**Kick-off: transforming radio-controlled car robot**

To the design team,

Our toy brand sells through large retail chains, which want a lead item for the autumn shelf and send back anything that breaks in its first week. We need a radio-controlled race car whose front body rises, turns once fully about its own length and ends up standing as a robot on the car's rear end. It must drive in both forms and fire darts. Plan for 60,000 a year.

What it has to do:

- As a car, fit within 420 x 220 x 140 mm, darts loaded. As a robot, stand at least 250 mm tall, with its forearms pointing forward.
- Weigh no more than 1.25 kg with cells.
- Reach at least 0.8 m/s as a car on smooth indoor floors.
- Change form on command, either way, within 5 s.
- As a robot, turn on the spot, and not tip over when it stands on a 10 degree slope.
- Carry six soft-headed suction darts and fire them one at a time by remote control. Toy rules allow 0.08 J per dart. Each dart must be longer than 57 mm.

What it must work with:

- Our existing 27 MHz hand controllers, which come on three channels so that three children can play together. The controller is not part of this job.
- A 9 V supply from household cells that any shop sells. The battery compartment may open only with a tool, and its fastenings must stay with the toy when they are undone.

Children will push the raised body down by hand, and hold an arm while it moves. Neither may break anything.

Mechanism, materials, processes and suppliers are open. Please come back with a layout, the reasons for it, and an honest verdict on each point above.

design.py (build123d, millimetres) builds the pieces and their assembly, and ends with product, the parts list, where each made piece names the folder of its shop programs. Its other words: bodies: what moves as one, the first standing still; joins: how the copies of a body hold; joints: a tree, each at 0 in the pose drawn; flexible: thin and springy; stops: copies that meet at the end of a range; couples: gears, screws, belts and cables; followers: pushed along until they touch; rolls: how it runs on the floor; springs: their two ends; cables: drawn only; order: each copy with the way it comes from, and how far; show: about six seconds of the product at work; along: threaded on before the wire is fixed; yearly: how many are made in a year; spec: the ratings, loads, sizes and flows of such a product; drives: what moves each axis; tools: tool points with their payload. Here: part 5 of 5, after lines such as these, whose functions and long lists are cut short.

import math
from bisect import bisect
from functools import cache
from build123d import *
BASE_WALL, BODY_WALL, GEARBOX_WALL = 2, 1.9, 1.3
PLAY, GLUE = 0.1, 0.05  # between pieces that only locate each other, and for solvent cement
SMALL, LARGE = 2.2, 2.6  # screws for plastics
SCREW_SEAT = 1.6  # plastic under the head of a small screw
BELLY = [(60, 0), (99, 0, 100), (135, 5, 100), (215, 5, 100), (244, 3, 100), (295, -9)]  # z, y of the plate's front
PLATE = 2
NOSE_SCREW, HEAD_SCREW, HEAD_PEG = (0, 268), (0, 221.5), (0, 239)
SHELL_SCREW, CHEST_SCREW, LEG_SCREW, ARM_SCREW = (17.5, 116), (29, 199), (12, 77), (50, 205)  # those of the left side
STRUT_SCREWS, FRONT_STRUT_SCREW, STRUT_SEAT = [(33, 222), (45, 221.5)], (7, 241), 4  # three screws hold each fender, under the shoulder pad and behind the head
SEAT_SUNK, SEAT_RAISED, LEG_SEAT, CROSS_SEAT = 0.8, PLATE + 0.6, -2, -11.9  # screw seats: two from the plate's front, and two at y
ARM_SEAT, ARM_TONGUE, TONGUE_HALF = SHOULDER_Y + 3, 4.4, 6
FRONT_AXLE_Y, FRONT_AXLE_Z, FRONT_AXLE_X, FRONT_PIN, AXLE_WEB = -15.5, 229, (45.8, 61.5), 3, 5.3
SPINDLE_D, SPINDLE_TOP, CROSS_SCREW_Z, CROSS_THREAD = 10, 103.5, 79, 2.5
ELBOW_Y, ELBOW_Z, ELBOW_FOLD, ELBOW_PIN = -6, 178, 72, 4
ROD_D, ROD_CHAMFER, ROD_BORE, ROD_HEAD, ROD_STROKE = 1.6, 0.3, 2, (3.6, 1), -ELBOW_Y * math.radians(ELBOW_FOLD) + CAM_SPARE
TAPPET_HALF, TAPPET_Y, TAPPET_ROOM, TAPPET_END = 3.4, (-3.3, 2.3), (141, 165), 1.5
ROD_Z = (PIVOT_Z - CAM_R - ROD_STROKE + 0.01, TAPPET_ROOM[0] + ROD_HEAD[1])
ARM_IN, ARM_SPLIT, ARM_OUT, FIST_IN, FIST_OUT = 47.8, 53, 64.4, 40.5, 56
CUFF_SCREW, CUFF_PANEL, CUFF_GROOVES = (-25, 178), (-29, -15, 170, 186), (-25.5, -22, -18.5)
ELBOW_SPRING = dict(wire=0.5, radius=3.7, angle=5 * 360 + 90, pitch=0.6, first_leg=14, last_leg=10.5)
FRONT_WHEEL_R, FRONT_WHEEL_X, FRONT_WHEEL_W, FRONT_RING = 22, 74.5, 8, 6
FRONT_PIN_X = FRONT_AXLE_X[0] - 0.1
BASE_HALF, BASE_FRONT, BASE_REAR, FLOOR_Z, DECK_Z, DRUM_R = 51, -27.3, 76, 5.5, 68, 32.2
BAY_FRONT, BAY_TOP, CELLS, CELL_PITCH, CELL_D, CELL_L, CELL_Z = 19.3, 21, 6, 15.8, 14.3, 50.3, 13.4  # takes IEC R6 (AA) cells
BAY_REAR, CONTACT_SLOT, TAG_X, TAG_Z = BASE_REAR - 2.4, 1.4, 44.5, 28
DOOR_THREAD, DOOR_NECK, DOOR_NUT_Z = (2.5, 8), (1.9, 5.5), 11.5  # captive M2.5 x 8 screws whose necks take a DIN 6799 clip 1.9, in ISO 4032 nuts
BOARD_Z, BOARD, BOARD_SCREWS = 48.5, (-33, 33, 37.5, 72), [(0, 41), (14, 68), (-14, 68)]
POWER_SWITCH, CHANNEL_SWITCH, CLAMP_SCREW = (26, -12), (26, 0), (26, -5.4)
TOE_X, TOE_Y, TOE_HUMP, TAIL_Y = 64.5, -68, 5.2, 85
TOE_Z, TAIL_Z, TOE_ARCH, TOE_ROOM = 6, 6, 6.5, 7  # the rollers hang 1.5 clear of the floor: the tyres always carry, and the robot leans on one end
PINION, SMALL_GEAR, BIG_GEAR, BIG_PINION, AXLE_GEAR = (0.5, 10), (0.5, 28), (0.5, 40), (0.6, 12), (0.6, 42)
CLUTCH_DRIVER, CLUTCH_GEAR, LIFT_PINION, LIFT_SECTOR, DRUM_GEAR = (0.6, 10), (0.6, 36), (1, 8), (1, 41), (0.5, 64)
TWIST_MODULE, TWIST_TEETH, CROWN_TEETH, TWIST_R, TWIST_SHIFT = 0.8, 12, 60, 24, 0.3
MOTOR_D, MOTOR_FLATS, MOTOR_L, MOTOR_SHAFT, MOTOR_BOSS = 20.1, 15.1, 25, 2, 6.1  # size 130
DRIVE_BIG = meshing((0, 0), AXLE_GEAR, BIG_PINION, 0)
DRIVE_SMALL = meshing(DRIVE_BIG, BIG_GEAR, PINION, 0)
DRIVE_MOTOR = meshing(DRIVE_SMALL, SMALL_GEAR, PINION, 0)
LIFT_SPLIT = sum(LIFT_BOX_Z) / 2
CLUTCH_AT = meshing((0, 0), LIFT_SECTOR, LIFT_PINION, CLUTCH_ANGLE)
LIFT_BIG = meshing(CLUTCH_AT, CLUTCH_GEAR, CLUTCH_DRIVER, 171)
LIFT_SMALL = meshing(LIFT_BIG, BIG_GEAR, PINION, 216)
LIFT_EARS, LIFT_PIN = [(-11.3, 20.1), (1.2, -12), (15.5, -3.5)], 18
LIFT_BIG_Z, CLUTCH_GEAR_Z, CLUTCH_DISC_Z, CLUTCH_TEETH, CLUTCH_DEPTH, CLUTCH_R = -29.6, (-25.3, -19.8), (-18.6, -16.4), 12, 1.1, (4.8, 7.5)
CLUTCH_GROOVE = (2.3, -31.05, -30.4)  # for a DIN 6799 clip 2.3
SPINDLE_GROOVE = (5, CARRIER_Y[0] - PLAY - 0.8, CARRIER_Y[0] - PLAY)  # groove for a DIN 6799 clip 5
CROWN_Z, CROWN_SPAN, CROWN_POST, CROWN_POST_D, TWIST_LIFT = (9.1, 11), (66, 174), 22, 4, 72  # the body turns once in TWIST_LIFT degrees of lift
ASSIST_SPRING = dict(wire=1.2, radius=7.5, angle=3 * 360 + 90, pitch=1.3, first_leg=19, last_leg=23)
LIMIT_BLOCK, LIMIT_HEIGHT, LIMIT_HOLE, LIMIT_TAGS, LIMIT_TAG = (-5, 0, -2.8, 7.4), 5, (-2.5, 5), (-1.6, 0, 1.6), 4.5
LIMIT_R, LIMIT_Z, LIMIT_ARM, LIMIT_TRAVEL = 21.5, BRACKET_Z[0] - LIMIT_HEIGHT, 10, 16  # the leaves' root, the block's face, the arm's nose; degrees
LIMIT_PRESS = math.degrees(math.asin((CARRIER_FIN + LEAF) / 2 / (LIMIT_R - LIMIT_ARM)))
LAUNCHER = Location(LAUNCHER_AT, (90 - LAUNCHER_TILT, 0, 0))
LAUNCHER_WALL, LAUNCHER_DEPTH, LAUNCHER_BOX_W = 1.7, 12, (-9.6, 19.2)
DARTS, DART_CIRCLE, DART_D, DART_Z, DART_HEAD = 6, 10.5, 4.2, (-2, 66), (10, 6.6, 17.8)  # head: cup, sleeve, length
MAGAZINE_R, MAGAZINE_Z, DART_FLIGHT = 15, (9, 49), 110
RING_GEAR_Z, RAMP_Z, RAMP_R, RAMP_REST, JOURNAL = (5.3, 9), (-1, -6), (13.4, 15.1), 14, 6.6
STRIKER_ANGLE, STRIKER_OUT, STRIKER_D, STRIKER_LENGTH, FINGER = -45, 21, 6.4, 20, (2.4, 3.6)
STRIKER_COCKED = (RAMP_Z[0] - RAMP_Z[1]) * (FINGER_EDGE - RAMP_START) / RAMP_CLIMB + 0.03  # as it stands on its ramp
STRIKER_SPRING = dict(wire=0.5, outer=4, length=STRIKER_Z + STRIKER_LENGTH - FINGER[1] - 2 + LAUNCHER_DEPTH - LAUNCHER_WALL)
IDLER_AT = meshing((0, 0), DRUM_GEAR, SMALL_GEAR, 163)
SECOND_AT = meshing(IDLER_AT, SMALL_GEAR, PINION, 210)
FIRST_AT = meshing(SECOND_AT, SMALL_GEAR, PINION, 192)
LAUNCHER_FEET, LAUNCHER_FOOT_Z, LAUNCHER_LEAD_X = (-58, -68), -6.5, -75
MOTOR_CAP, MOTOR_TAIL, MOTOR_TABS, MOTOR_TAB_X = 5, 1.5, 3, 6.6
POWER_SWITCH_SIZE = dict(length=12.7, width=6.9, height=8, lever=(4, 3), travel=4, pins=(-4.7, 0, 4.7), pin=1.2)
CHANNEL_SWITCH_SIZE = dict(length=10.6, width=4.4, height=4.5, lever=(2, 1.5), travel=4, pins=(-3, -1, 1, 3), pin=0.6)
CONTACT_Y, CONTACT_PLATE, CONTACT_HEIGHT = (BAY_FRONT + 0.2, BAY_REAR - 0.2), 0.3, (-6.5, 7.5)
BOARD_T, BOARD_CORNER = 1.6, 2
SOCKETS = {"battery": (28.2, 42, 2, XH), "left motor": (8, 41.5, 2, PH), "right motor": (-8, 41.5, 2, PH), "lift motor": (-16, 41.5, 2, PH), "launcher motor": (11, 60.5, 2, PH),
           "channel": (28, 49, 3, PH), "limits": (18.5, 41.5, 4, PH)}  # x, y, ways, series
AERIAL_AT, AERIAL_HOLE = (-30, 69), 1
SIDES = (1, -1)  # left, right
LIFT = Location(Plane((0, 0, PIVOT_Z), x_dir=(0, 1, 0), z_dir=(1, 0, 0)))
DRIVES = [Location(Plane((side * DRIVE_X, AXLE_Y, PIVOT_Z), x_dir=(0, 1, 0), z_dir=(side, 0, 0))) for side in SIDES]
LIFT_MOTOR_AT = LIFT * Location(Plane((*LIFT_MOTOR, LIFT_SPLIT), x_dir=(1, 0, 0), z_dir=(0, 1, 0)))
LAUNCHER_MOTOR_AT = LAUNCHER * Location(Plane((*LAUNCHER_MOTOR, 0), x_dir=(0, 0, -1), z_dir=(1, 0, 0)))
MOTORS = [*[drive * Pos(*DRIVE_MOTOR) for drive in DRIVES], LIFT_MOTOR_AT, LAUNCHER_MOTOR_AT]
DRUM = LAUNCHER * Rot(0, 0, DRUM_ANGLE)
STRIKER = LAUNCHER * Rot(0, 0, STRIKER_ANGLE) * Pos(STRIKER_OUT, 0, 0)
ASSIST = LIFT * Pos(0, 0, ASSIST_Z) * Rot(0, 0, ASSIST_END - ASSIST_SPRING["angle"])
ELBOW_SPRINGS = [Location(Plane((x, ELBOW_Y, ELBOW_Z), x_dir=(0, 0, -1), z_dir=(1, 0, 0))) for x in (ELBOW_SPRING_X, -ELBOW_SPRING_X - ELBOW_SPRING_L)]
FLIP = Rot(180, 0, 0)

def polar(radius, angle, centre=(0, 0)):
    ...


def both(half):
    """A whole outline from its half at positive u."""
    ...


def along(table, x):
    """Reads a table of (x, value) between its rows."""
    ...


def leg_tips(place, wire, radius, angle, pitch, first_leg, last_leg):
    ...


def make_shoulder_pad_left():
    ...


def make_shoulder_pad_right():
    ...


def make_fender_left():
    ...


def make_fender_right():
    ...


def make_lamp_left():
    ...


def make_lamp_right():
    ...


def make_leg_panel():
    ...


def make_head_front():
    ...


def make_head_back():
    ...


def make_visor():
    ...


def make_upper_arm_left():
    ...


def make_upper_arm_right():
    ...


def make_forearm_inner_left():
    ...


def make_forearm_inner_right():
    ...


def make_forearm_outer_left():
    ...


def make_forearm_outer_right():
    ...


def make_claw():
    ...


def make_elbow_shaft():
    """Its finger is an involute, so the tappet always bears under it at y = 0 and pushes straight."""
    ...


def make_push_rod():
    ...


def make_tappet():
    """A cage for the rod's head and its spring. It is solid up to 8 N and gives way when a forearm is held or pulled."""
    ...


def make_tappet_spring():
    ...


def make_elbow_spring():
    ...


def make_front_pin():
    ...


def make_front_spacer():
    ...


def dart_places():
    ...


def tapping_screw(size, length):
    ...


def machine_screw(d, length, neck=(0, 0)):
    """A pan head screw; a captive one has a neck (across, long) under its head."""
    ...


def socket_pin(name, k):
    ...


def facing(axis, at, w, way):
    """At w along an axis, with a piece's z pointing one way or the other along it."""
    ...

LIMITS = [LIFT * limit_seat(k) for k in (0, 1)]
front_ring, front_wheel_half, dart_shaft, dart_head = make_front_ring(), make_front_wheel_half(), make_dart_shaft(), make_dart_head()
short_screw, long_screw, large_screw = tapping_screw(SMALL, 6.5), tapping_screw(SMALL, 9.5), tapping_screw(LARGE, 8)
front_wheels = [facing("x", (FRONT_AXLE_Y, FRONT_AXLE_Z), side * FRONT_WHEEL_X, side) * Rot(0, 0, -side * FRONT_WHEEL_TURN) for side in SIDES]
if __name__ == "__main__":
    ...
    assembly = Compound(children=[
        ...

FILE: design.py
        Pos() * make_leg_panel(),  # Leg panel-1
        Pos() * make_head_front(),  # Head front-1
        Pos() * make_head_back(),  # Head back-1
        Pos() * make_visor(),  # Visor-1
        Pos() * make_shoulder_pad_left(),  # Left shoulder pad-1
        Pos() * make_shoulder_pad_right(),  # Right shoulder pad-1
        Pos() * make_fender_left(),  # Left fender-1
        Pos() * make_fender_right(),  # Right fender-1
        Pos() * make_lamp_left(),  # Left lamp lens-1
        Pos() * make_lamp_right(),  # Right lamp lens-1
        Pos() * make_upper_arm_left(),  # Left upper arm-1
        Pos() * make_upper_arm_right(),  # Right upper arm-1
        Pos() * make_forearm_inner_left(),  # Left inner forearm-1
        Pos() * make_forearm_inner_right(),  # Right inner forearm-1
        Pos() * make_forearm_outer_left(),  # Left outer forearm-1
        Pos() * make_forearm_outer_right(),  # Right outer forearm-1
        Pos() * make_claw(),  # Claw-1
        Pos(0, ELBOW_Y, ELBOW_Z) * make_elbow_shaft(),  # Elbow shaft-1
        Pos(0, 0, ROD_Z[0]) * make_push_rod(),  # Push rod-1
        Pos() * make_tappet(),  # Tappet-1
        Pos(0, 0, ROD_Z[1]) * make_tappet_spring(),  # Tappet spring-1
        *[place * make_elbow_spring() for place in ELBOW_SPRINGS],  # Elbow spring
        *[place * turn * front_ring for place in front_wheels for turn in (Pos(), FLIP)],  # Front tyre half
        *[place * turn * front_wheel_half for place in front_wheels for turn in (Pos(), FLIP)],  # Front wheel half
        *[facing("x", (FRONT_AXLE_Y, FRONT_AXLE_Z), side * FRONT_PIN_X, side) * make_front_pin() for side in SIDES],  # Front axle
        *[facing("x", (FRONT_AXLE_Y, FRONT_AXLE_Z), side * (FRONT_AXLE_X[1] + PLAY), side) * make_front_spacer() for side in SIDES],  # Front spacer
        *[facing("y", at, along(BELLY, at[1]) + SEAT_SUNK, -1) * short_screw for at in (*both([SHELL_SCREW]), NOSE_SCREW)],  # Shell screw
        *[facing("y", at, along(BELLY, at[1]) + PLATE + SCREW_SEAT, 1) * long_screw for at in both([CHEST_SCREW])],  # Chest screw
        *[facing("y", at, LEG_SEAT, -1) * long_screw for at in both([LEG_SCREW])],  # Leg screw
        *[facing("y", at, STRUT_SEAT, -1) * long_screw for at in both(STRUT_SCREWS)],  # Fender screw
        *[facing("y", at, STRUT_SEAT, -1) * short_screw for at in both([FRONT_STRUT_SCREW])],  # Strut screw
        *[facing("y", at, ARM_SEAT + ARM_TONGUE, 1) * long_screw for at in both([ARM_SCREW])],  # Shoulder screw
        *[facing("x", CUFF_SCREW, side * (ARM_SPLIT - SCREW_SEAT), -side) * long_screw for side in SIDES],  # Forearm screw
        facing("y", HEAD_SCREW, along(BELLY, HEAD_SCREW[1]) + SEAT_RAISED, 1) * tapping_screw(SMALL, 16),  # Head screw-1
        facing("y", (0, CROSS_SCREW_Z), CROSS_SEAT, -1) * machine_screw(CROSS_THREAD, 10),  # Spindle screw-1
    ])


# ---- The product
def many(name, *numbers):
    """Copies of a piece: so many, or from one number to another."""
    return [f"{name}-{k}" for k in range(numbers[0] if len(numbers) > 1 else 1, numbers[-1] + 1)]


def point(place, *at):
    return list((place * Pos(*at)).position)


def way(place, *direction):
    return list(Vector(point(place, *direction)) - place.position)


def made(folder, material, finish, **more):
    return {"folder": folder, "material": material, "finish": finish, **more}


def bought(name, material, finish, grams):
    return {"bought": name, "material": material, "finish": finish, "grams": grams}


def hinge(name, on, at, axis, **more):
    return {"name": name, "type": "hinge", "on": on, "moves": name, "at": list(at), "axis": list(axis), **more}


def slide(name, on, at, axis, travel, **more):
    return {**hinge(name, on, at, axis, **more), "type": "slide", "range": list(travel)}


def geared(follows, drive, ratio, *between):
    return {"follows": follows, "drive": drive, "ratio": ratio, "between": list(between)}


def put(copies, come_from=None, travel=30, **more):
    return {"put": [copies] if isinstance(copies, str) else copies, **({"from": list(come_from), "travel": travel} if come_from else {}), **more}


def group(name, *steps):
    return {"group": name, "steps": list(steps)}


def lead(colour, *points):
    """26 AWG stranded wire; all of it stays in the base."""
    headings = [(Vector(after) - Vector(before)).normalized() for before, after in zip([points[0], *points], [*points[1:], points[-1]])]
    return {"d": 1.2, "finish": f"{colour} plastic", "through": [["base", list(p), list(heading)] for p, heading in zip(points, headings)]}


def into(name, k, side=(0, -1)):
    """An arch from beside a socket down into one way of its plug."""
    (x, y), top, radius = socket_pin(name, k), BOARD_Z + BOARD_T + SOCKETS[name][3]["mated"], 4
    return [(x + side[0] * reach, y + side[1] * reach, top + rise) for reach, rise in (polar(radius, angle, (radius, 0.5)) for angle in (30, 90, 150))] + [(x, y, top - 1)]


def motor_tag(number, k):
    return point(MOTORS[number], (2 * k - 1) * MOTOR_TAB_X, 0, -MOTOR_L - MOTOR_TABS)


def switch_tag(at, size, k):
    return at[0] + size["pins"][k], at[1], FLOOR_Z + BASE_WALL + size["height"] + 3.2


def limit_tag(number, k):
    return point(LIMITS[number], LIMIT_HOLE[0], LIMIT_TAGS[k], LIMIT_HEIGHT + LIMIT_TAG)


def harness():
    slack = ((7.5, 59.5, 62.4, 1), (1, 60, 61, 1), (-12, 59.5, 60.5, 1), (-18, 53.5, 60.5, 0), (-12, 47.5, 60.5, -1), (2, 47, 60, -1))  # a loop of 65 mm lets the deck be lifted and unplugged
    tag_y, floor = CONTACT_Y[1] - CONTACT_PLATE / 2, FLOOR_Z + BASE_WALL + 0.9
    leads = [
        lead("red", (-TAG_X, tag_y, TAG_Z), (-43, 72.6, 32.5), (-37, 72.5, 34), (-12, 72.4, 34), (0, 68, 30), (12, 56, 25.8), (22, 36, 25.5), (23, 19, 25.5), (22.5, 2, 25.5), (24, -8, 25), (25.8, -11.6, 22),
             switch_tag(POWER_SWITCH, POWER_SWITCH_SIZE, 1)),
        lead("red", switch_tag(POWER_SWITCH, POWER_SWITCH_SIZE, 2), (30.7, -11, 23), (30.5, -4, 28), (30, 18, 38), (28.5, 30, 50), *into("battery", 0)),
        lead("black", (TAG_X, tag_y, TAG_Z), (45, 72.6, 34), (46.3, 69, 46), (46, 60, 55.5), (42, 46, 57.5), *into("battery", 1, (1, 0))),
        lead("white", (*AERIAL_AT, BOARD_Z + BOARD_T), (-31, 69, 57), (-37, 62, 63.5), (-44, 50, 64.5), (-39, 36, 64.5), (-39, 20, 64.5), (-43, 11, 64.5), (-47, 14, 62), (-47, 18, 58), (-47, 45, 56), (-47, 62, 56),
             (-45, 72, 60), (-30, 72.6, 63), (-12, 72.6, 64.5)),  # the aerial lies along the deck's walls
    ]
    for number, (_, hand, side) in enumerate(HANDS):
        front, rear = sorted((motor_tag(number, k) for k in (0, 1)), key=lambda tag: tag[1])
        leads += [lead("red", front, (side * 3.4, 35.5, 39), (side * 4.5, 33.3, 46), *into(f"{hand} motor", number)),
                  lead("black", rear, (side * 3.2, 49, 38.5), (side * 4.6, 43, 42.5), (side * 6.3, 36, 44.8), (side * 8.6, 33.4, 50), *into(f"{hand} motor", 1 - number))]
    for k, colour in enumerate(("red", "black")):
        x, y, _ = tag = motor_tag(2, k)
        way_x = -26.2 - 1.4 * (1 - k)
        leads += [lead(colour, tag, (way_x + 1, y + 3.5, floor), (way_x, 1.5, floor + 0.4), (way_x + 0.6, 6, 13.5 + k), (-21 + 1.2 * k, 11.5 - k, 18.5), (-16.4 + k, 15.5 - k, 23.5 + k), (-15.4, 21, 25.5 + 1.4 * k), (-12.5, 29 + k, 31),
                       (-11.5, 31 + 1.3 * k, 45), *into("lift motor", k, (0.6, -0.8))),
                  lead(colour, motor_tag(3, k), *[point(LAUNCHER, LAUNCHER_LEAD_X + u, v, (1 - 2 * k) * w) for u, v, w in ((-1.6, 4, 5), (-0.8, -3, 2), (0, -8, 0.7), (0, -12, 0.7))],
                       *[(x, y + (0.7 - 1.4 * k) * hand, z) for x, y, z, hand in slack], *into("launcher motor", k))]
        (_, low_y, low_z), (_, high_y, high_z) = low, high = limit_tag(0, 2 - k), limit_tag(1, k)
        leads += [lead("yellow", low, (19.2, low_y + 1.2, low_z + 1.4 + k), (19.6 - 1.3 * k, 7, 19 + k), (19 - 1.3 * k, 15, 24), (19 - 1.3 * k, 24, 29), (17 + k, 31.6, 42), *into("limits", k)),
                  lead("blue", high, (19.4 + k, high_y + 0.6, high_z + 1), (20.5 + k, high_y + 4, 44), (20 + 1.5 * k, 32, 52), *into("limits", 2 + k))]
    for k, tag in enumerate((0, 1, 3)):
        x = 24 + 1.3 * k
        leads.append(lead("green", switch_tag(CHANNEL_SWITCH, CHANNEL_SWITCH_SIZE, tag), (x + 0.6, 1.5, 20), (x + 1, 9, 28), (x, 25, 43), (x, 32, 56), (x, 38, 62.5), *into("channel", k)[1:]))
    return leads


def shot_angle(k):
    """The drum's angle at which a dart stands before the striker."""
    return 360 / DARTS * k - STRIKER_ANGLE


def drive_steps(k, out):
    inward = [-v for v in out]
    return [group(f"drive {k}", put(f"Drive lid-{k}"), put([f"Motor-{k}", f"Motor shaft-{k}"], inward), put(f"Motor pinion-{k}", out), put(many("Drive pin", 2 * k - 1, 2 * k), out),
                  group(f"axle {k}", put(f"Axle gear-{k}"), put(f"Half axle-{k}", out)), put(f"@axle {k}", out), put(f"Small gear-{k}", out), put(f"Big gear-{k}", out), put(f"Drive case-{k}", out, 45),
                  put(many("Drive screw", 2 * k - 1, 2 * k), out), put(f"Wheel driver-{k}", out)), put(f"@drive {k}", UP, 50)]


def arm_steps(k, hand, out):
    inward = [-v for v in out]
    return [group(f"arm {k}", put(f"{hand} outer forearm-1"), *([put("Claw-1", FRONT)] if k == 2 else []), put(f"{hand} upper arm-1", inward), put(f"Elbow spring-{k}", inward), put(f"{hand} inner forearm-1", inward),
                  put(f"Forearm screw-{k}", inward)), put(f"@arm {k}", out), put(f"Shoulder screw-{k}", BACK),
            group(f"fender {k}", put(f"{hand} fender-1"), put(f"{hand} lamp lens-1", FRONT)), put(f"@fender {k}", BACK, 50), put([*many("Fender screw", 2 * k - 1, 2 * k), f"Strut screw-{k}"], FRONT),
            put(f"{hand} shoulder pad-1", FRONT), put(f"Front axle-{k}", inward, 40), put(f"Front spacer-{k}", out),
            group(f"front wheel {k}", put(f"Front tyre half-{2 * k}"), put(f"Front tyre half-{2 * k - 1}", out), put(f"Front wheel half-{2 * k - 1}", out), put(f"Front wheel half-{2 * k}", inward)), put(f"@front wheel {k}", out)]


def pod_steps(k, hand, out):
    return [group(f"pod {k}", put(f"{hand} pod-1"), put(f"Pod ramp-{k}", UP, 70), put(f"Roller-{k}", DOWN), put(f"Roller pin-{k}", [-v for v in out])), put(f"@pod {k}", out, 50), put(f"Pod screw-{k}", DOWN),
            put(f"Pod screw-{k + 2}", UP), group(f"rear wheel {k}", put(f"Rear wheel-{k}"), put(f"Tyre-{k}", [-v for v in out], 35)), put(f"@rear wheel {k}", out, 40), put(f"Wheel screw-{k}", out)]


LEFT, RIGHT, BACK, FRONT, UP, DOWN = (1, 0, 0), (-1, 0, 0), (0, 1, 0), (0, -1, 0), (0, 0, 1), (0, 0, -1)
MUZZLE, BREECH, HANDS = way(LAUNCHER, 0, 0, 1), way(LAUNCHER, 0, 0, -1), ((1, "left", 1), (2, "right", -1))
GREY, RED, BLACK, WHITE = "#85878b paint", "#e8242e plastic", "#18181a plastic", "#f1efe6 plastic"
MOTOR, LIMIT = "small brushed DC motor 130, 9 V, 12500 rpm, knurled shaft, with 100 nF across its tags", "changeover leaf switch, 18 x 10, bronze leaves, solder tags, 0.5 A"
POWER, CHANNEL = "on-off slide switch with detent and solder tags, 3 A", "three-position slide switch with detent and solder tags, 0.1 A"
CONTACTS = [*many("Bridge contact", CELLS // 2), *many("Rear bridge contact", CELLS // 2 - 1), "Plus contact-1", "Minus contact-1"]
BOARD_SOCKETS, BOARD_PLUGS = ([f"Battery {part}-1", *many(f"Two-way {part}", 4), f"Three-way {part}-1", f"Four-way {part}-1"] for part in ("socket", "plug"))
GEAR_PINS = ["First gear pin-1", "Second gear pin-1", "Idler pin-1"]
ASSIST_TIPS, ELBOW_TIPS = leg_tips(ASSIST, **ASSIST_SPRING), [leg_tips(place, **ELBOW_SPRING) for place in ELBOW_SPRINGS]

product = {
    "name": "Transforming radio-controlled car robot with dart launcher",
    "yearly": 60000,
    "pieces": {
        "Lower base": made("lower_base", "ABS", BLACK, set=True),
        **{name: made(folder, "ABS", finish) for finish, names in {
            GREY: {"Left pod": "pod_left", "Right pod": "pod_right", "Belly plate": "belly_plate", "Top shell": "top_shell", "Left fender": "fender_left", "Right fender": "fender_right", "Rear dome": "rear_dome"},
            RED: {"Pod ramp": "ramp", "Torso": "torso", "Head front": "head_front", "Head back": "head_back", "Left inner forearm": "forearm_inner_left", "Right inner forearm": "forearm_inner_right",
                  "Left outer forearm": "forearm_outer_left", "Right outer forearm": "forearm_outer_right", "Claw": "claw", "Front tyre half": "front_ring", "Front spacer": "front_spacer"},
            BLACK: {"Upper base": "upper_base", "Battery door": "battery_door", "Rear wheel": "rear_wheel", "Rear panel": "rear_panel", "Spoiler": "spoiler",
                    "Launcher front": "launcher_front", "Launcher back": "launcher_back", "Dart drum": "dart_drum",
                    "Canopy": "canopy", "Leg panel": "leg_panel", "Visor": "visor", "Left shoulder pad": "shoulder_pad_left", "Right shoulder pad": "shoulder_pad_right", "Left upper arm": "upper_arm_left", "Switch clamp": "switch_clamp",
                    "Right upper arm": "upper_arm_right", "Front wheel half": "front_wheel_half"}}.items() for name, folder in names.items()},

        **{name: made(name.lower().replace(" ", "_"), "acetal (POM)", WHITE) for name in ("Motor pinion", "Small gear", "Big gear", "Lift gear", "Axle gear", "Worm", "Clutch gear", "Idler", "Ramp ring", "Tappet")},
        **{name: made(name.lower().replace(" ", "_"), "PA6", WHITE) for name in ("Drive lid", "Drive case", "Lift case", "Lift lid", "Twist bracket", "Wheel driver", "Striker")},
        **{name: made(name.lower().replace(" ", "_"), "PA6-GF30", BLACK) for name in ("Clutch plate", "Clutch pinion", "Lift sector", "Carrier", "Crown sector", "Arm cam")},
        **{name: made(name.lower().replace(" ", "_"), "spring steel", "steel") for name in ("Clutch spring", "Striker spring", "Assist spring", "Elbow spring", "Tappet spring")},
        "Roller": made("roller", "acetal (POM)", BLACK),
        "Elbow shaft": made("elbow_shaft", "PA6-GF30", WHITE),
        "Twist pinion": made("twist_pinion", "zinc", "zinc"),
        "Band": made("band", "PP", "#3c3c44 plastic"),
        "Dart shaft": made("dart_shaft", "PP", BLACK),
        "Dart head": made("dart_head", "TPE", "#f0303a rubber"),
        "Tyre": made("tyre", "TPE", "black rubber"),
        "Left lamp lens": made("lamp_left", "PC", "clear"),
        "Right lamp lens": made("lamp_right", "PC", "clear"),
        "Half axle": made("half_axle", "cold-heading steel C10C", "nickel"),
        "Clutch shaft": made("clutch_shaft", "cold-heading steel C10C", "nickel"),
        "Front axle": made("front_pin", "cold-heading steel C10C", "nickel"),
        "Roller pin": made("roller_pin", "cold-heading steel C10C", "nickel"),
        "Push rod": made("push_rod", "cold-heading steel C10C", "nickel"),
        "Spindle": made("spindle", "steel C45", "nickel"),
        "Receiver board": made("board", "FR4", "green"),
        **{f"{name} screw": {"bought": "TAPPING 2.6x8", "finish": "blackened steel"} for name in ("Base", "Pod", "Panel", "Spoiler", "Launcher foot", "Wheel", "Tie", "Lift foot")},
        **{f"{name} screw": {"bought": "TAPPING 2.2x6.5"} for name in ("Drive", "Lift", "Board", "Drum", "Launcher", "Shell", "Strut")},
        **{f"{name} screw": {"bought": "TAPPING 2.2x9.5"} for name in ("Chest", "Leg", "Fender", "Shoulder", "Forearm", "Clamp", "Limit")},
        "Head screw": {"bought": "TAPPING 2.2x16"},
        "Spindle screw": {"bought": "ISO7045 M2.5x10"},  # with a locking patch
        **{f"{name} pin": {"bought": f"ISO2338 2x{length}"} for name, length in (("Drive", 14), ("Lift", LIFT_PIN), ("First gear", 16), ("Second gear", 14), ("Idler", 10))},
        **{f"{name} clip": {"bought": f"DIN6799 {neck}"} for name, neck in (("Spindle", SPINDLE_GROOVE[0]), ("Clutch", CLUTCH_GROOVE[0]), ("Door", DOOR_NECK[0]))},
        "Door screw": {**bought("captive pan head screw M2.5 x 8 with a necked shank", "steel", "nickel", 0.4),
                       "threads": [{"male": True, "d": DOOR_THREAD[0], "pitch": 0.45, "from": [0, 0, -DOOR_NECK[1]], "to": [0, 0, -DOOR_THREAD[1]]}]},
        "Door nut": {"bought": "ISO4032 M2.5"},
        "Cell": {"bought": "CELL AA", "grams": 24},  # alkaline
        "Motor": bought(MOTOR, "steel", "zinc steel", 16.6),
        "Motor shaft": bought(MOTOR, "steel", "steel", 0.27),
        "Limit switch": bought(LIMIT, "pbt", "black plastic", 0.3),
        "Limit terminals": bought(LIMIT, "phosphor bronze", "silver-plated", 0.03),
        "Limit lever": bought(LIMIT, "phosphor bronze", "bronze", 0.15),
        "Power switch": bought(POWER, "zinc steel", "zinc steel", 1.54),
        "Power lever": bought(POWER, "pom", "black plastic", 0.3),
        "Channel switch": bought(CHANNEL, "zinc steel", "zinc steel", 0.46),
        "Channel lever": bought(CHANNEL, "pom", "black plastic", 0.04),
        **{f"{name} contact": {**bought(f"AA battery contact with a barb, {kind}", "steel", "nickel", grams), "flexible": True} for name, kind, grams in (
            ("Bridge", "dual, spring and button", 1.3), ("Rear bridge", "dual, button and spring", 1.3), ("Plus", "button with solder tag", 0.6), ("Minus", "spring with solder tag", 0.8))},
        **{f"{word}-way {part}": bought(f"JST PH {kind}, {ways} ways, 2 A", "PA66", WHITE, 0.08 * ways) for word, ways in (("Two", 2), ("Three", 3), ("Four", 4)) for part, kind in (("socket", "board socket"), ("plug", "crimp plug"))},
        **{f"Battery {part}": bought(f"JST XH {kind}, 2 ways, 3 A", "PA66", WHITE, 0.25) for part, kind in (("socket", "board socket"), ("plug", "crimp plug"))},
    },
    "bodies": {
        "base": ["Lower base-1"],
        **{name: copies for k, hand, _ in HANDS for name, copies in {
            f"{hand} wheel": [f"Rear wheel-{k}", f"Tyre-{k}", f"Half axle-{k}", f"Axle gear-{k}", f"Wheel driver-{k}", f"Wheel screw-{k}"],
            f"{hand} big gear": [f"Big gear-{k}"],
            f"{hand} small gear": [f"Small gear-{k}"],
            f"{hand} rotor": [f"Motor shaft-{k}", f"Motor pinion-{k}"],
            f"{hand} toe": [f"Roller-{k}"],
            f"{hand} front wheel": [*many("Front tyre half", 2 * k - 1, 2 * k), *many("Front wheel half", 2 * k - 1, 2 * k), f"Front axle-{k}", f"Front spacer-{k}"]}.items()},  # the spacer is loose on its axle
        "tail": ["Roller-3"],
        "lift": ["Carrier-1", "Lift sector-1", "Band-1"],
        "clutch": [f"Clutch {part}-1" for part in ("shaft", "plate", "gear", "spring", "clip", "pinion")],
        "lift big gear": ["Lift gear-1"],
        "lift small gear": ["Small gear-3"],
        "lift rotor": ["Motor shaft-3", "Worm-1"],
        "crown": ["Crown sector-1"],
        "twist": ["Spindle-1", "Twist pinion-1", "Spindle clip-1", "Belly plate-1", "Top shell-1", "Canopy-1", "Torso-1", "Leg panel-1", "Head front-1", "Head back-1", "Visor-1", "Head screw-1", "Spindle screw-1", *many("Shell screw", 3),
                  *[f"{hand} {name}-1" for hand in ("Left", "Right") for name in ("shoulder pad", "fender", "lamp lens", "upper arm")],
                  *[copy for name in ("Elbow spring", "Chest screw", "Leg screw", "Strut screw", "Shoulder screw") for copy in many(name, 2)], *many("Fender screw", 4)],
        "push rod": ["Push rod-1"],
        "tappet": ["Tappet-1"],
        "elbows": ["Elbow shaft-1", "Claw-1", *many("Forearm screw", 2), *[f"{hand} {half} forearm-1" for hand in ("Left", "Right") for half in ("inner", "outer")]],
        "upper limit": ["Limit lever-1"],
        "lower limit": ["Limit lever-2"],
        "power": ["Power lever-1"],
        "channel": ["Channel lever-1"],
        "drum": ["Dart drum-1", "Ramp ring-1", "Drum screw-1"],
        "idler": ["Idler-1"],
        "second gear": ["Small gear-5"],
        "first gear": ["Small gear-4"],
        "launcher rotor": ["Motor shaft-4", "Worm-2"],
        "striker": ["Striker-1"],
        **{f"dart {k}": [f"Dart shaft-{k}", f"Dart head-{k}"] for k in range(1, DARTS + 1)},
    },
    "joins": [
        *[[*pair, "press"] for k, hand, _ in HANDS for pair in (
            (f"Motor-{k}", f"Drive lid-{k}"), (f"Motor pinion-{k}", f"Motor shaft-{k}"), (f"Drive pin-{2 * k - 1}", f"Drive lid-{k}"), (f"Drive pin-{2 * k}", f"Drive lid-{k}"), (f"Axle gear-{k}", f"Half axle-{k}"),
            (f"Wheel driver-{k}", f"Half axle-{k}"), (f"Tyre-{k}", f"Rear wheel-{k}"), (f"Roller pin-{k}", f"{hand.title()} pod-1"), (f"Worm-{k}", f"Motor shaft-{k + 2}"), (f"Lift pin-{k}", "Lift case-1"),
            (f"Front wheel half-{2 * k - 1}", f"Front axle-{k}"), (f"Front wheel half-{2 * k}", f"Front axle-{k}"))],
        *[[*pair, "press"] for pair in (("Roller pin-3", "Rear panel-1"), ("Clutch plate-1", "Clutch shaft-1"), ("Clutch pinion-1", "Clutch shaft-1"), *[(pin, "Launcher back-1") for pin in GEAR_PINS])],
        *[[*pair, "overmould"] for pair in zip(many("Dart head", DARTS), many("Dart shaft", DARTS))],
        *[[copy, "Lower base-1", "snap"] for copy in CONTACTS],
        *[["Lower base-1", nut, "stake"] for nut in many("Door nut", 2)],
        *[[*pair, "glue"] for k, hand, _ in HANDS for pair in ((f"Pod ramp-{k}", f"{hand.title()} pod-1"), (f"{hand.title()} shoulder pad-1", "Belly plate-1"), (f"{hand.title()} lamp lens-1", f"{hand.title()} fender-1"))],
        *[[*pair, "glue"] for pair in (("Canopy-1", "Top shell-1"), ("Visor-1", "Head front-1"), ("Rear dome-1", "Rear panel-1"), ("Claw-1", "Right outer forearm-1"), ("Spoiler-1", "Launcher back-1"))],
        *[pair for seat, mate in zip(BOARD_SOCKETS, BOARD_PLUGS) for pair in ([seat, "Receiver board-1", "solder"], [mate, seat, "press"])],
        *[[*pair, "snap"] for pair in (("Spindle clip-1", "Spindle-1"), ("Clutch clip-1", "Clutch shaft-1"), *zip(many("Door clip", 2), many("Door screw", 2)))],
    ],
    "joints": [
        *[joint for (k, hand, side), drive in zip(HANDS, DRIVES) for joint in (
            hinge(f"{hand} wheel", "base", drive.position, LEFT),
            hinge(f"{hand} big gear", "base", point(drive, *DRIVE_BIG), LEFT),
            hinge(f"{hand} small gear", "base", point(drive, *DRIVE_SMALL), LEFT),
            hinge(f"{hand} rotor", "base", point(drive, *DRIVE_MOTOR), LEFT),
            hinge(f"{hand} toe", "base", (side * TOE_X, TOE_Y, TOE_Z), LEFT))],
        hinge("tail", "base", (0, TAIL_Y, TAIL_Z), LEFT),
        hinge("lift", "base", LIFT.position, LEFT, range=[0, 90]),
        hinge("clutch", "base", point(LIFT, *CLUTCH_AT, CLUTCH_GEAR_Z[1]), LEFT),
        hinge("lift big gear", "base", point(LIFT, *LIFT_BIG, LIFT_SPLIT), LEFT),
        hinge("lift small gear", "base", point(LIFT, *LIFT_SMALL, LIFT_SPLIT), LEFT),
        hinge("lift rotor", "base", LIFT_MOTOR_AT.position, UP),
        hinge("crown", "lift", point(LIFT, 0, 0, CROWN_Z[1]), RIGHT, range=[0, TWIST_LIFT]),
        hinge("twist", "lift", LIFT.position, UP, range=[0, 360]),
        slide("push rod", "twist", (0, 0, SPINDLE_TOP), UP, (0, ROD_STROKE)),
        slide("tappet", "push rod", (0, 0, TAPPET_ROOM[0]), UP, (-ROD_STROKE, 0)),
        hinge("elbows", "twist", (0, ELBOW_Y, ELBOW_Z), LEFT, range=[0, ELBOW_FOLD]),
        *[hinge(f"{hand} front wheel", "twist", (side * FRONT_WHEEL_X, FRONT_AXLE_Y, FRONT_AXLE_Z), LEFT) for _, hand, side in HANDS],
        *[hinge(name, "base", point(place, 0, 0, LIMIT_HEIGHT / 2), axis, range=[-pressed, LIMIT_TRAVEL - pressed])
          for name, place, axis, pressed in zip(("upper limit", "lower limit"), LIMITS, (LEFT, RIGHT), (LIMIT_PRESS, 0))],
        slide("power", "base", (*POWER_SWITCH, FLOOR_Z), LEFT, (0, POWER_SWITCH_SIZE["travel"]), holds_by=["Power lever-1", "Power switch-1"]),
        slide("channel", "base", (*CHANNEL_SWITCH, FLOOR_Z), LEFT, (0, CHANNEL_SWITCH_SIZE["travel"]), holds_by=["Channel lever-1", "Channel switch-1"]),
        # The drum turns with its darts seated and the striker knocks each one out
        hinge("drum", "base", LAUNCHER.position, BREECH, after={f"dart {k}": 12 for k in range(1, DARTS + 1)}),
        hinge("idler", "base", point(LAUNCHER, *IDLER_AT), BREECH),
        hinge("second gear", "base", point(LAUNCHER, *SECOND_AT), BREECH),
        hinge("first gear", "base", point(LAUNCHER, *FIRST_AT), BREECH),
        hinge("launcher rotor", "base", LAUNCHER_MOTOR_AT.position, LEFT),
        slide("striker", "base", STRIKER.position, BREECH, (-STRIKER_COCKED, RAMP_Z[0] - RAMP_Z[1] - STRIKER_COCKED + 0.3)),
        *[slide(f"dart {k}", "drum", point(DRUM, *at, MAGAZINE_Z[1]), MUZZLE, (0, DART_FLIGHT), comes_out=True) for k, at in enumerate(dart_places(), 1)],
    ],
    "stops": [
        {"joint": "crown", "at": TWIST_LIFT, "between": ["Crown sector-1", "Carrier-1"]},
        {"joint": "tappet", "at": 0, "between": ["Tappet-1", "Push rod-1"]},
        {"joint": "lift", "at": 0, "between": ["Spindle-1", "Upper base-1"]},
        *[{"joint": "elbows", "at": angle, "between": ["Left outer forearm-1", "Left upper arm-1"]} for angle in (0, ELBOW_FOLD)],
        *[{"joint": f"dart {k}", "at": 0, "between": [f"Dart head-{k}", "Dart drum-1"]} for k in range(1, DARTS + 1)],
    ],
    "couples": [
        *[couple for k, hand, _ in HANDS for couple in (
            geared(f"{hand} big gear", f"{hand} wheel", -AXLE_GEAR[1] / BIG_PINION[1], f"Big gear-{k}", f"Axle gear-{k}"),
            geared(f"{hand} small gear", f"{hand} big gear", -BIG_GEAR[1] / PINION[1], f"Small gear-{k}", f"Big gear-{k}"),
            geared(f"{hand} rotor", f"{hand} small gear", -SMALL_GEAR[1] / PINION[1], f"Motor pinion-{k}", f"Small gear-{k}"))],
        geared("clutch", "lift", -LIFT_SECTOR[1] / LIFT_PINION[1], "Clutch pinion-1", "Lift sector-1"),
        geared("lift big gear", "clutch", -CLUTCH_GEAR[1] / CLUTCH_DRIVER[1], "Lift gear-1", "Clutch gear-1"),
        geared("lift small gear", "lift big gear", -BIG_GEAR[1] / PINION[1], "Small gear-3", "Lift gear-1"),
        geared("lift rotor", "lift small gear", SMALL_GEAR[1], "Worm-1", "Small gear-3"),
        geared("twist", "crown", CROWN_TEETH / TWIST_TEETH, "Twist pinion-1", "Crown sector-1"),
        geared("idler", "drum", -DRUM_GEAR[1] / SMALL_GEAR[1], "Idler-1", "Ramp ring-1"),
        geared("second gear", "idler", -SMALL_GEAR[1] / PINION[1], "Small gear-5", "Idler-1"),
        geared("first gear", "second gear", -SMALL_GEAR[1] / PINION[1], "Small gear-4", "Small gear-5"),
        geared("launcher rotor", "first gear", -SMALL_GEAR[1], "Worm-2", "Small gear-4"),
    ],
    "followers": [
        {"joint": "crown", "between": ["Crown sector-1", "Twist bracket-1"], "toward": 1},
        {"joint": "push rod", "between": ["Push rod-1", "Arm cam-1"], "toward": -1},
        {"joint": "elbows", "between": ["Elbow shaft-1", "Tappet-1"], "toward": -1},
        {"joint": "tappet", "between": ["Tappet-1", "Elbow shaft-1"], "toward": 1},
        {"joint": "striker", "between": ["Striker-1", "Ramp ring-1"], "toward": -1},
        {"joint": "upper limit", "between": ["Limit lever-1", "Carrier-1"], "toward": -1},
        {"joint": "lower limit", "between": ["Limit lever-2", "Carrier-1"], "toward": -1},
    ],
    "springs": [
        {"copy": "Assist spring-1", "from": ["base", list(ASSIST_TIPS[0])], "to": ["crown", list(ASSIST_TIPS[1])]},
        {"copy": "Tappet spring-1", "from": ["push rod", [0, 0, ROD_Z[1]]], "to": ["tappet", [0, 0, TAPPET_ROOM[1]]]},
        {"copy": "Striker spring-1", "from": ["base", point(STRIKER, 0, 0, LAUNCHER_WALL - LAUNCHER_DEPTH)], "to": ["striker", point(STRIKER, 0, 0, LAUNCHER_WALL - LAUNCHER_DEPTH + STRIKER_SPRING["length"])]},
        *[{"copy": f"Elbow spring-{k}", "from": ["elbows", list(tips[0])], "to": ["twist", list(tips[1])]} for k, tips in enumerate(ELBOW_TIPS, 1)],
    ],
    # Each motor gives 0.7 mN m at 10200 rpm and 3.6 at stall. The gears are greased. Wheels: 39.2 to 1, 88% efficient. Lift: 2066 to 1, and drum: 502 to 1, each 34% with its worm.
    "drives": [
        *[{"joint": f"{hand} wheel", "by": [f"Motor-{k}", f"Motor shaft-{k}"], "rated": 0.022, "peak": 0.1, "speed": 1500} for k, hand, _ in HANDS],
        {"joint": "lift", "by": ["Motor-3", "Motor shaft-3"], "rated": 0.49, "peak": 0.8, "speed": 30},  # the clutch starts to lift at the peak and ratchets at 1.1
        {"joint": "drum", "by": ["Motor-4", "Motor shaft-4"], "rated": 0.12, "peak": 0.27, "speed": 120},  # the bridge limits its current at the peak
    ],
    "tools": [{"on": "Dart drum-1", "at": point(LAUNCHER, 0, 0, MAGAZINE_Z[1]), "payload_kg": 0.01}],
    "rolls": {"along": list(FRONT), "wheels": [["left wheel", "Tyre-1"], ["right wheel", "Tyre-2"], ["left toe", "Roller-1"], ["right toe", "Roller-2"], ["tail", "Roller-3"]], "driven_by": "left wheel"},
    # Both rear wheels drive, it steers by their difference, and as a car it also rolls on its front wheels
    # Rails: 9 V from six AA cells through the power switch and a 1.5 A resettable fuse, 3 A for a moment, with a MOSFET against reversed cells; 3.3 V, 15 mA, from the board's regulator.
    # Left, right, lift and launcher motor: an H-bridge each that works from 2.7 V, two leads to their sockets. Shunts limit them to 0.63, 0.63, 0.42 and 0.35 A and tell the controller of a stall.
    # Each wheel's motor also has a 0.25 A resettable fuse.
    # Limit switches: two inputs, four leads; each tells the controller, 8 degrees before the end, to slow the lift to 40% and seat it on its stop, where its current rises.
    # Channel switch: two inputs, three leads. Aerial: one lead to the 27 MHz receiver. The power switch stops everything.
    "cables": harness(),
    "order": [
        put("Lower base-1"),
        put(["Power switch-1", "Power lever-1"], UP, 50), put(["Channel switch-1", "Channel lever-1"], UP, 50), put("Switch clamp-1", UP, 50), put("Clamp screw-1", UP, 50), put("Arm cam-1", UP, 50),
        put(many("Door nut", 2), UP, 50), put(CONTACTS, DOWN),
        *drive_steps(1, LEFT), *drive_steps(2, RIGHT),
        group("lift motor", put(["Motor-3", "Motor shaft-3"]), put("Worm-1", UP)),
        group("clutch", put("Clutch shaft-1"), put("Clutch plate-1", RIGHT), put("Clutch gear-1", RIGHT), put("Clutch spring-1", RIGHT), put("Clutch clip-1", FRONT, 6)),
        group("lift unit", put("Lift case-1"), put(many("Lift pin", 2), LEFT), put("Lift gear-1", LEFT), put("Small gear-3", LEFT), put("@lift motor", LEFT), put("@clutch", LEFT),
              put("Lift lid-1", LEFT), put(many("Lift screw", 3), RIGHT), put("Clutch pinion-1", LEFT),
              group("mast", put("Carrier-1"), put("Band-1", RIGHT), put("Lift sector-1", RIGHT), put("Twist pinion-1", LEFT), put("Spindle-1", UP, 50), put("Spindle clip-1", FRONT, 8), put("Crown sector-1", LEFT)), put("@mast", LEFT),
              group("bracket", put("Twist bracket-1"), *[put([f"Limit {part}-{k}" for part in ("switch", "terminals", "lever")], RIGHT) for k in (1, 2)], put(many("Limit screw", 2), RIGHT)),
              put("@bracket", LEFT), put("Tie screw-1", LEFT), put("Assist spring-1", LEFT)),
        put("@lift unit", UP, 60), put(many("Lift foot screw", 2), DOWN),
        group("board", put("Receiver board-1"), put(BOARD_SOCKETS, UP)), put("@board", UP), put(many("Board screw", 3), UP),
        put(BOARD_PLUGS, UP),
        group("launcher motor", put(["Motor-4", "Motor shaft-4"]), put("Worm-2", LEFT)),
        group("drum", put("Ramp ring-1"), put("Dart drum-1", MUZZLE), put("Drum screw-1", BREECH)),
        group("launcher", put("Launcher back-1"), put(GEAR_PINS, MUZZLE), put("Small gear-4", MUZZLE), put("@launcher motor", MUZZLE), put("Small gear-5", MUZZLE), put("Idler-1", MUZZLE), put("Striker spring-1", MUZZLE),
              put("Striker-1", MUZZLE), put("@drum", MUZZLE), put("Launcher front-1", MUZZLE, 60), put(many("Launcher screw", 3), BREECH)),
        group("deck", put("Upper base-1"), put("@launcher", way(LAUNCHER, 0, 1, 0)), put(many("Launcher foot screw", 2), way(LAUNCHER, 0, -1, 0), 15), put("Spoiler-1", UP), put("Spoiler screw-1", DOWN)),
        put("@deck", UP, 80), put(many("Base screw", 4), DOWN, 60),
        group("door", put("Battery door-1"), put(many("Door screw", 2), DOWN), put(many("Door clip", 2), FRONT, 6)), put(many("Cell", CELLS), DOWN), put("@door", DOWN),
        group("tail", put("Rear panel-1"), put("Rear dome-1", BACK), put("Roller-3", BACK), put("Roller pin-3", LEFT, 16)), put("@tail", BACK), put(many("Panel screw", 2), BACK),
        *pod_steps(1, "Left", LEFT), *pod_steps(2, "Right", RIGHT),
        group("head", put("Head front-1"), put("Visor-1", BACK), put("Head back-1", BACK)),
        group("shell", put("Top shell-1"), put("Canopy-1", BACK)),
        group("tappet", put("Tappet-1"), put("Push rod-1", BACK, 8), put("Tappet spring-1", BACK, 8)),
        group("body", put("Belly plate-1"), put("@tappet", FRONT), put("Elbow shaft-1", FRONT), *arm_steps(1, "Left", LEFT), *arm_steps(2, "Right", RIGHT), put("@head", FRONT), put("Head screw-1", BACK), put("@shell", BACK, 50), put(many("Shell screw", 3), FRONT),
              put("Torso-1", FRONT, 70), put(many("Chest screw", 2), BACK), put(many("Leg screw", 2), FRONT), put("Leg panel-1", FRONT)),
        put("@body", UP, 110), put("Spindle screw-1", FRONT),
        *[step for k in range(1, DARTS + 1) for step in (group(f"dart {k}", put(f"Dart shaft-{k}"), put(f"Dart head-{k}", MUZZLE)), put(f"@dart {k}", MUZZLE, 70))],
    ],
    "show": [
        {"move": {"lift": 90}, "seconds": 3},
        {"move": {"left wheel": 360, "right wheel": 360}, "seconds": 0.8},
        {"move": {"lift": 0}, "seconds": 3},
        *[step for k in range(2) for step in ({"move": {"drum": shot_angle(k) - 3}, "seconds": 0.3, "steady": True}, {"move": {"drum": shot_angle(k) + 1, f"dart {k + 1}": DART_FLIGHT}, "seconds": 0.2, "steady": True})],
    ],
    "spec": {"grams": 1130, "volts": 9, "work": [{"drive": "lift", "by": "motor", "out": "twist", "travel": 360, "rated": 490}]},
}
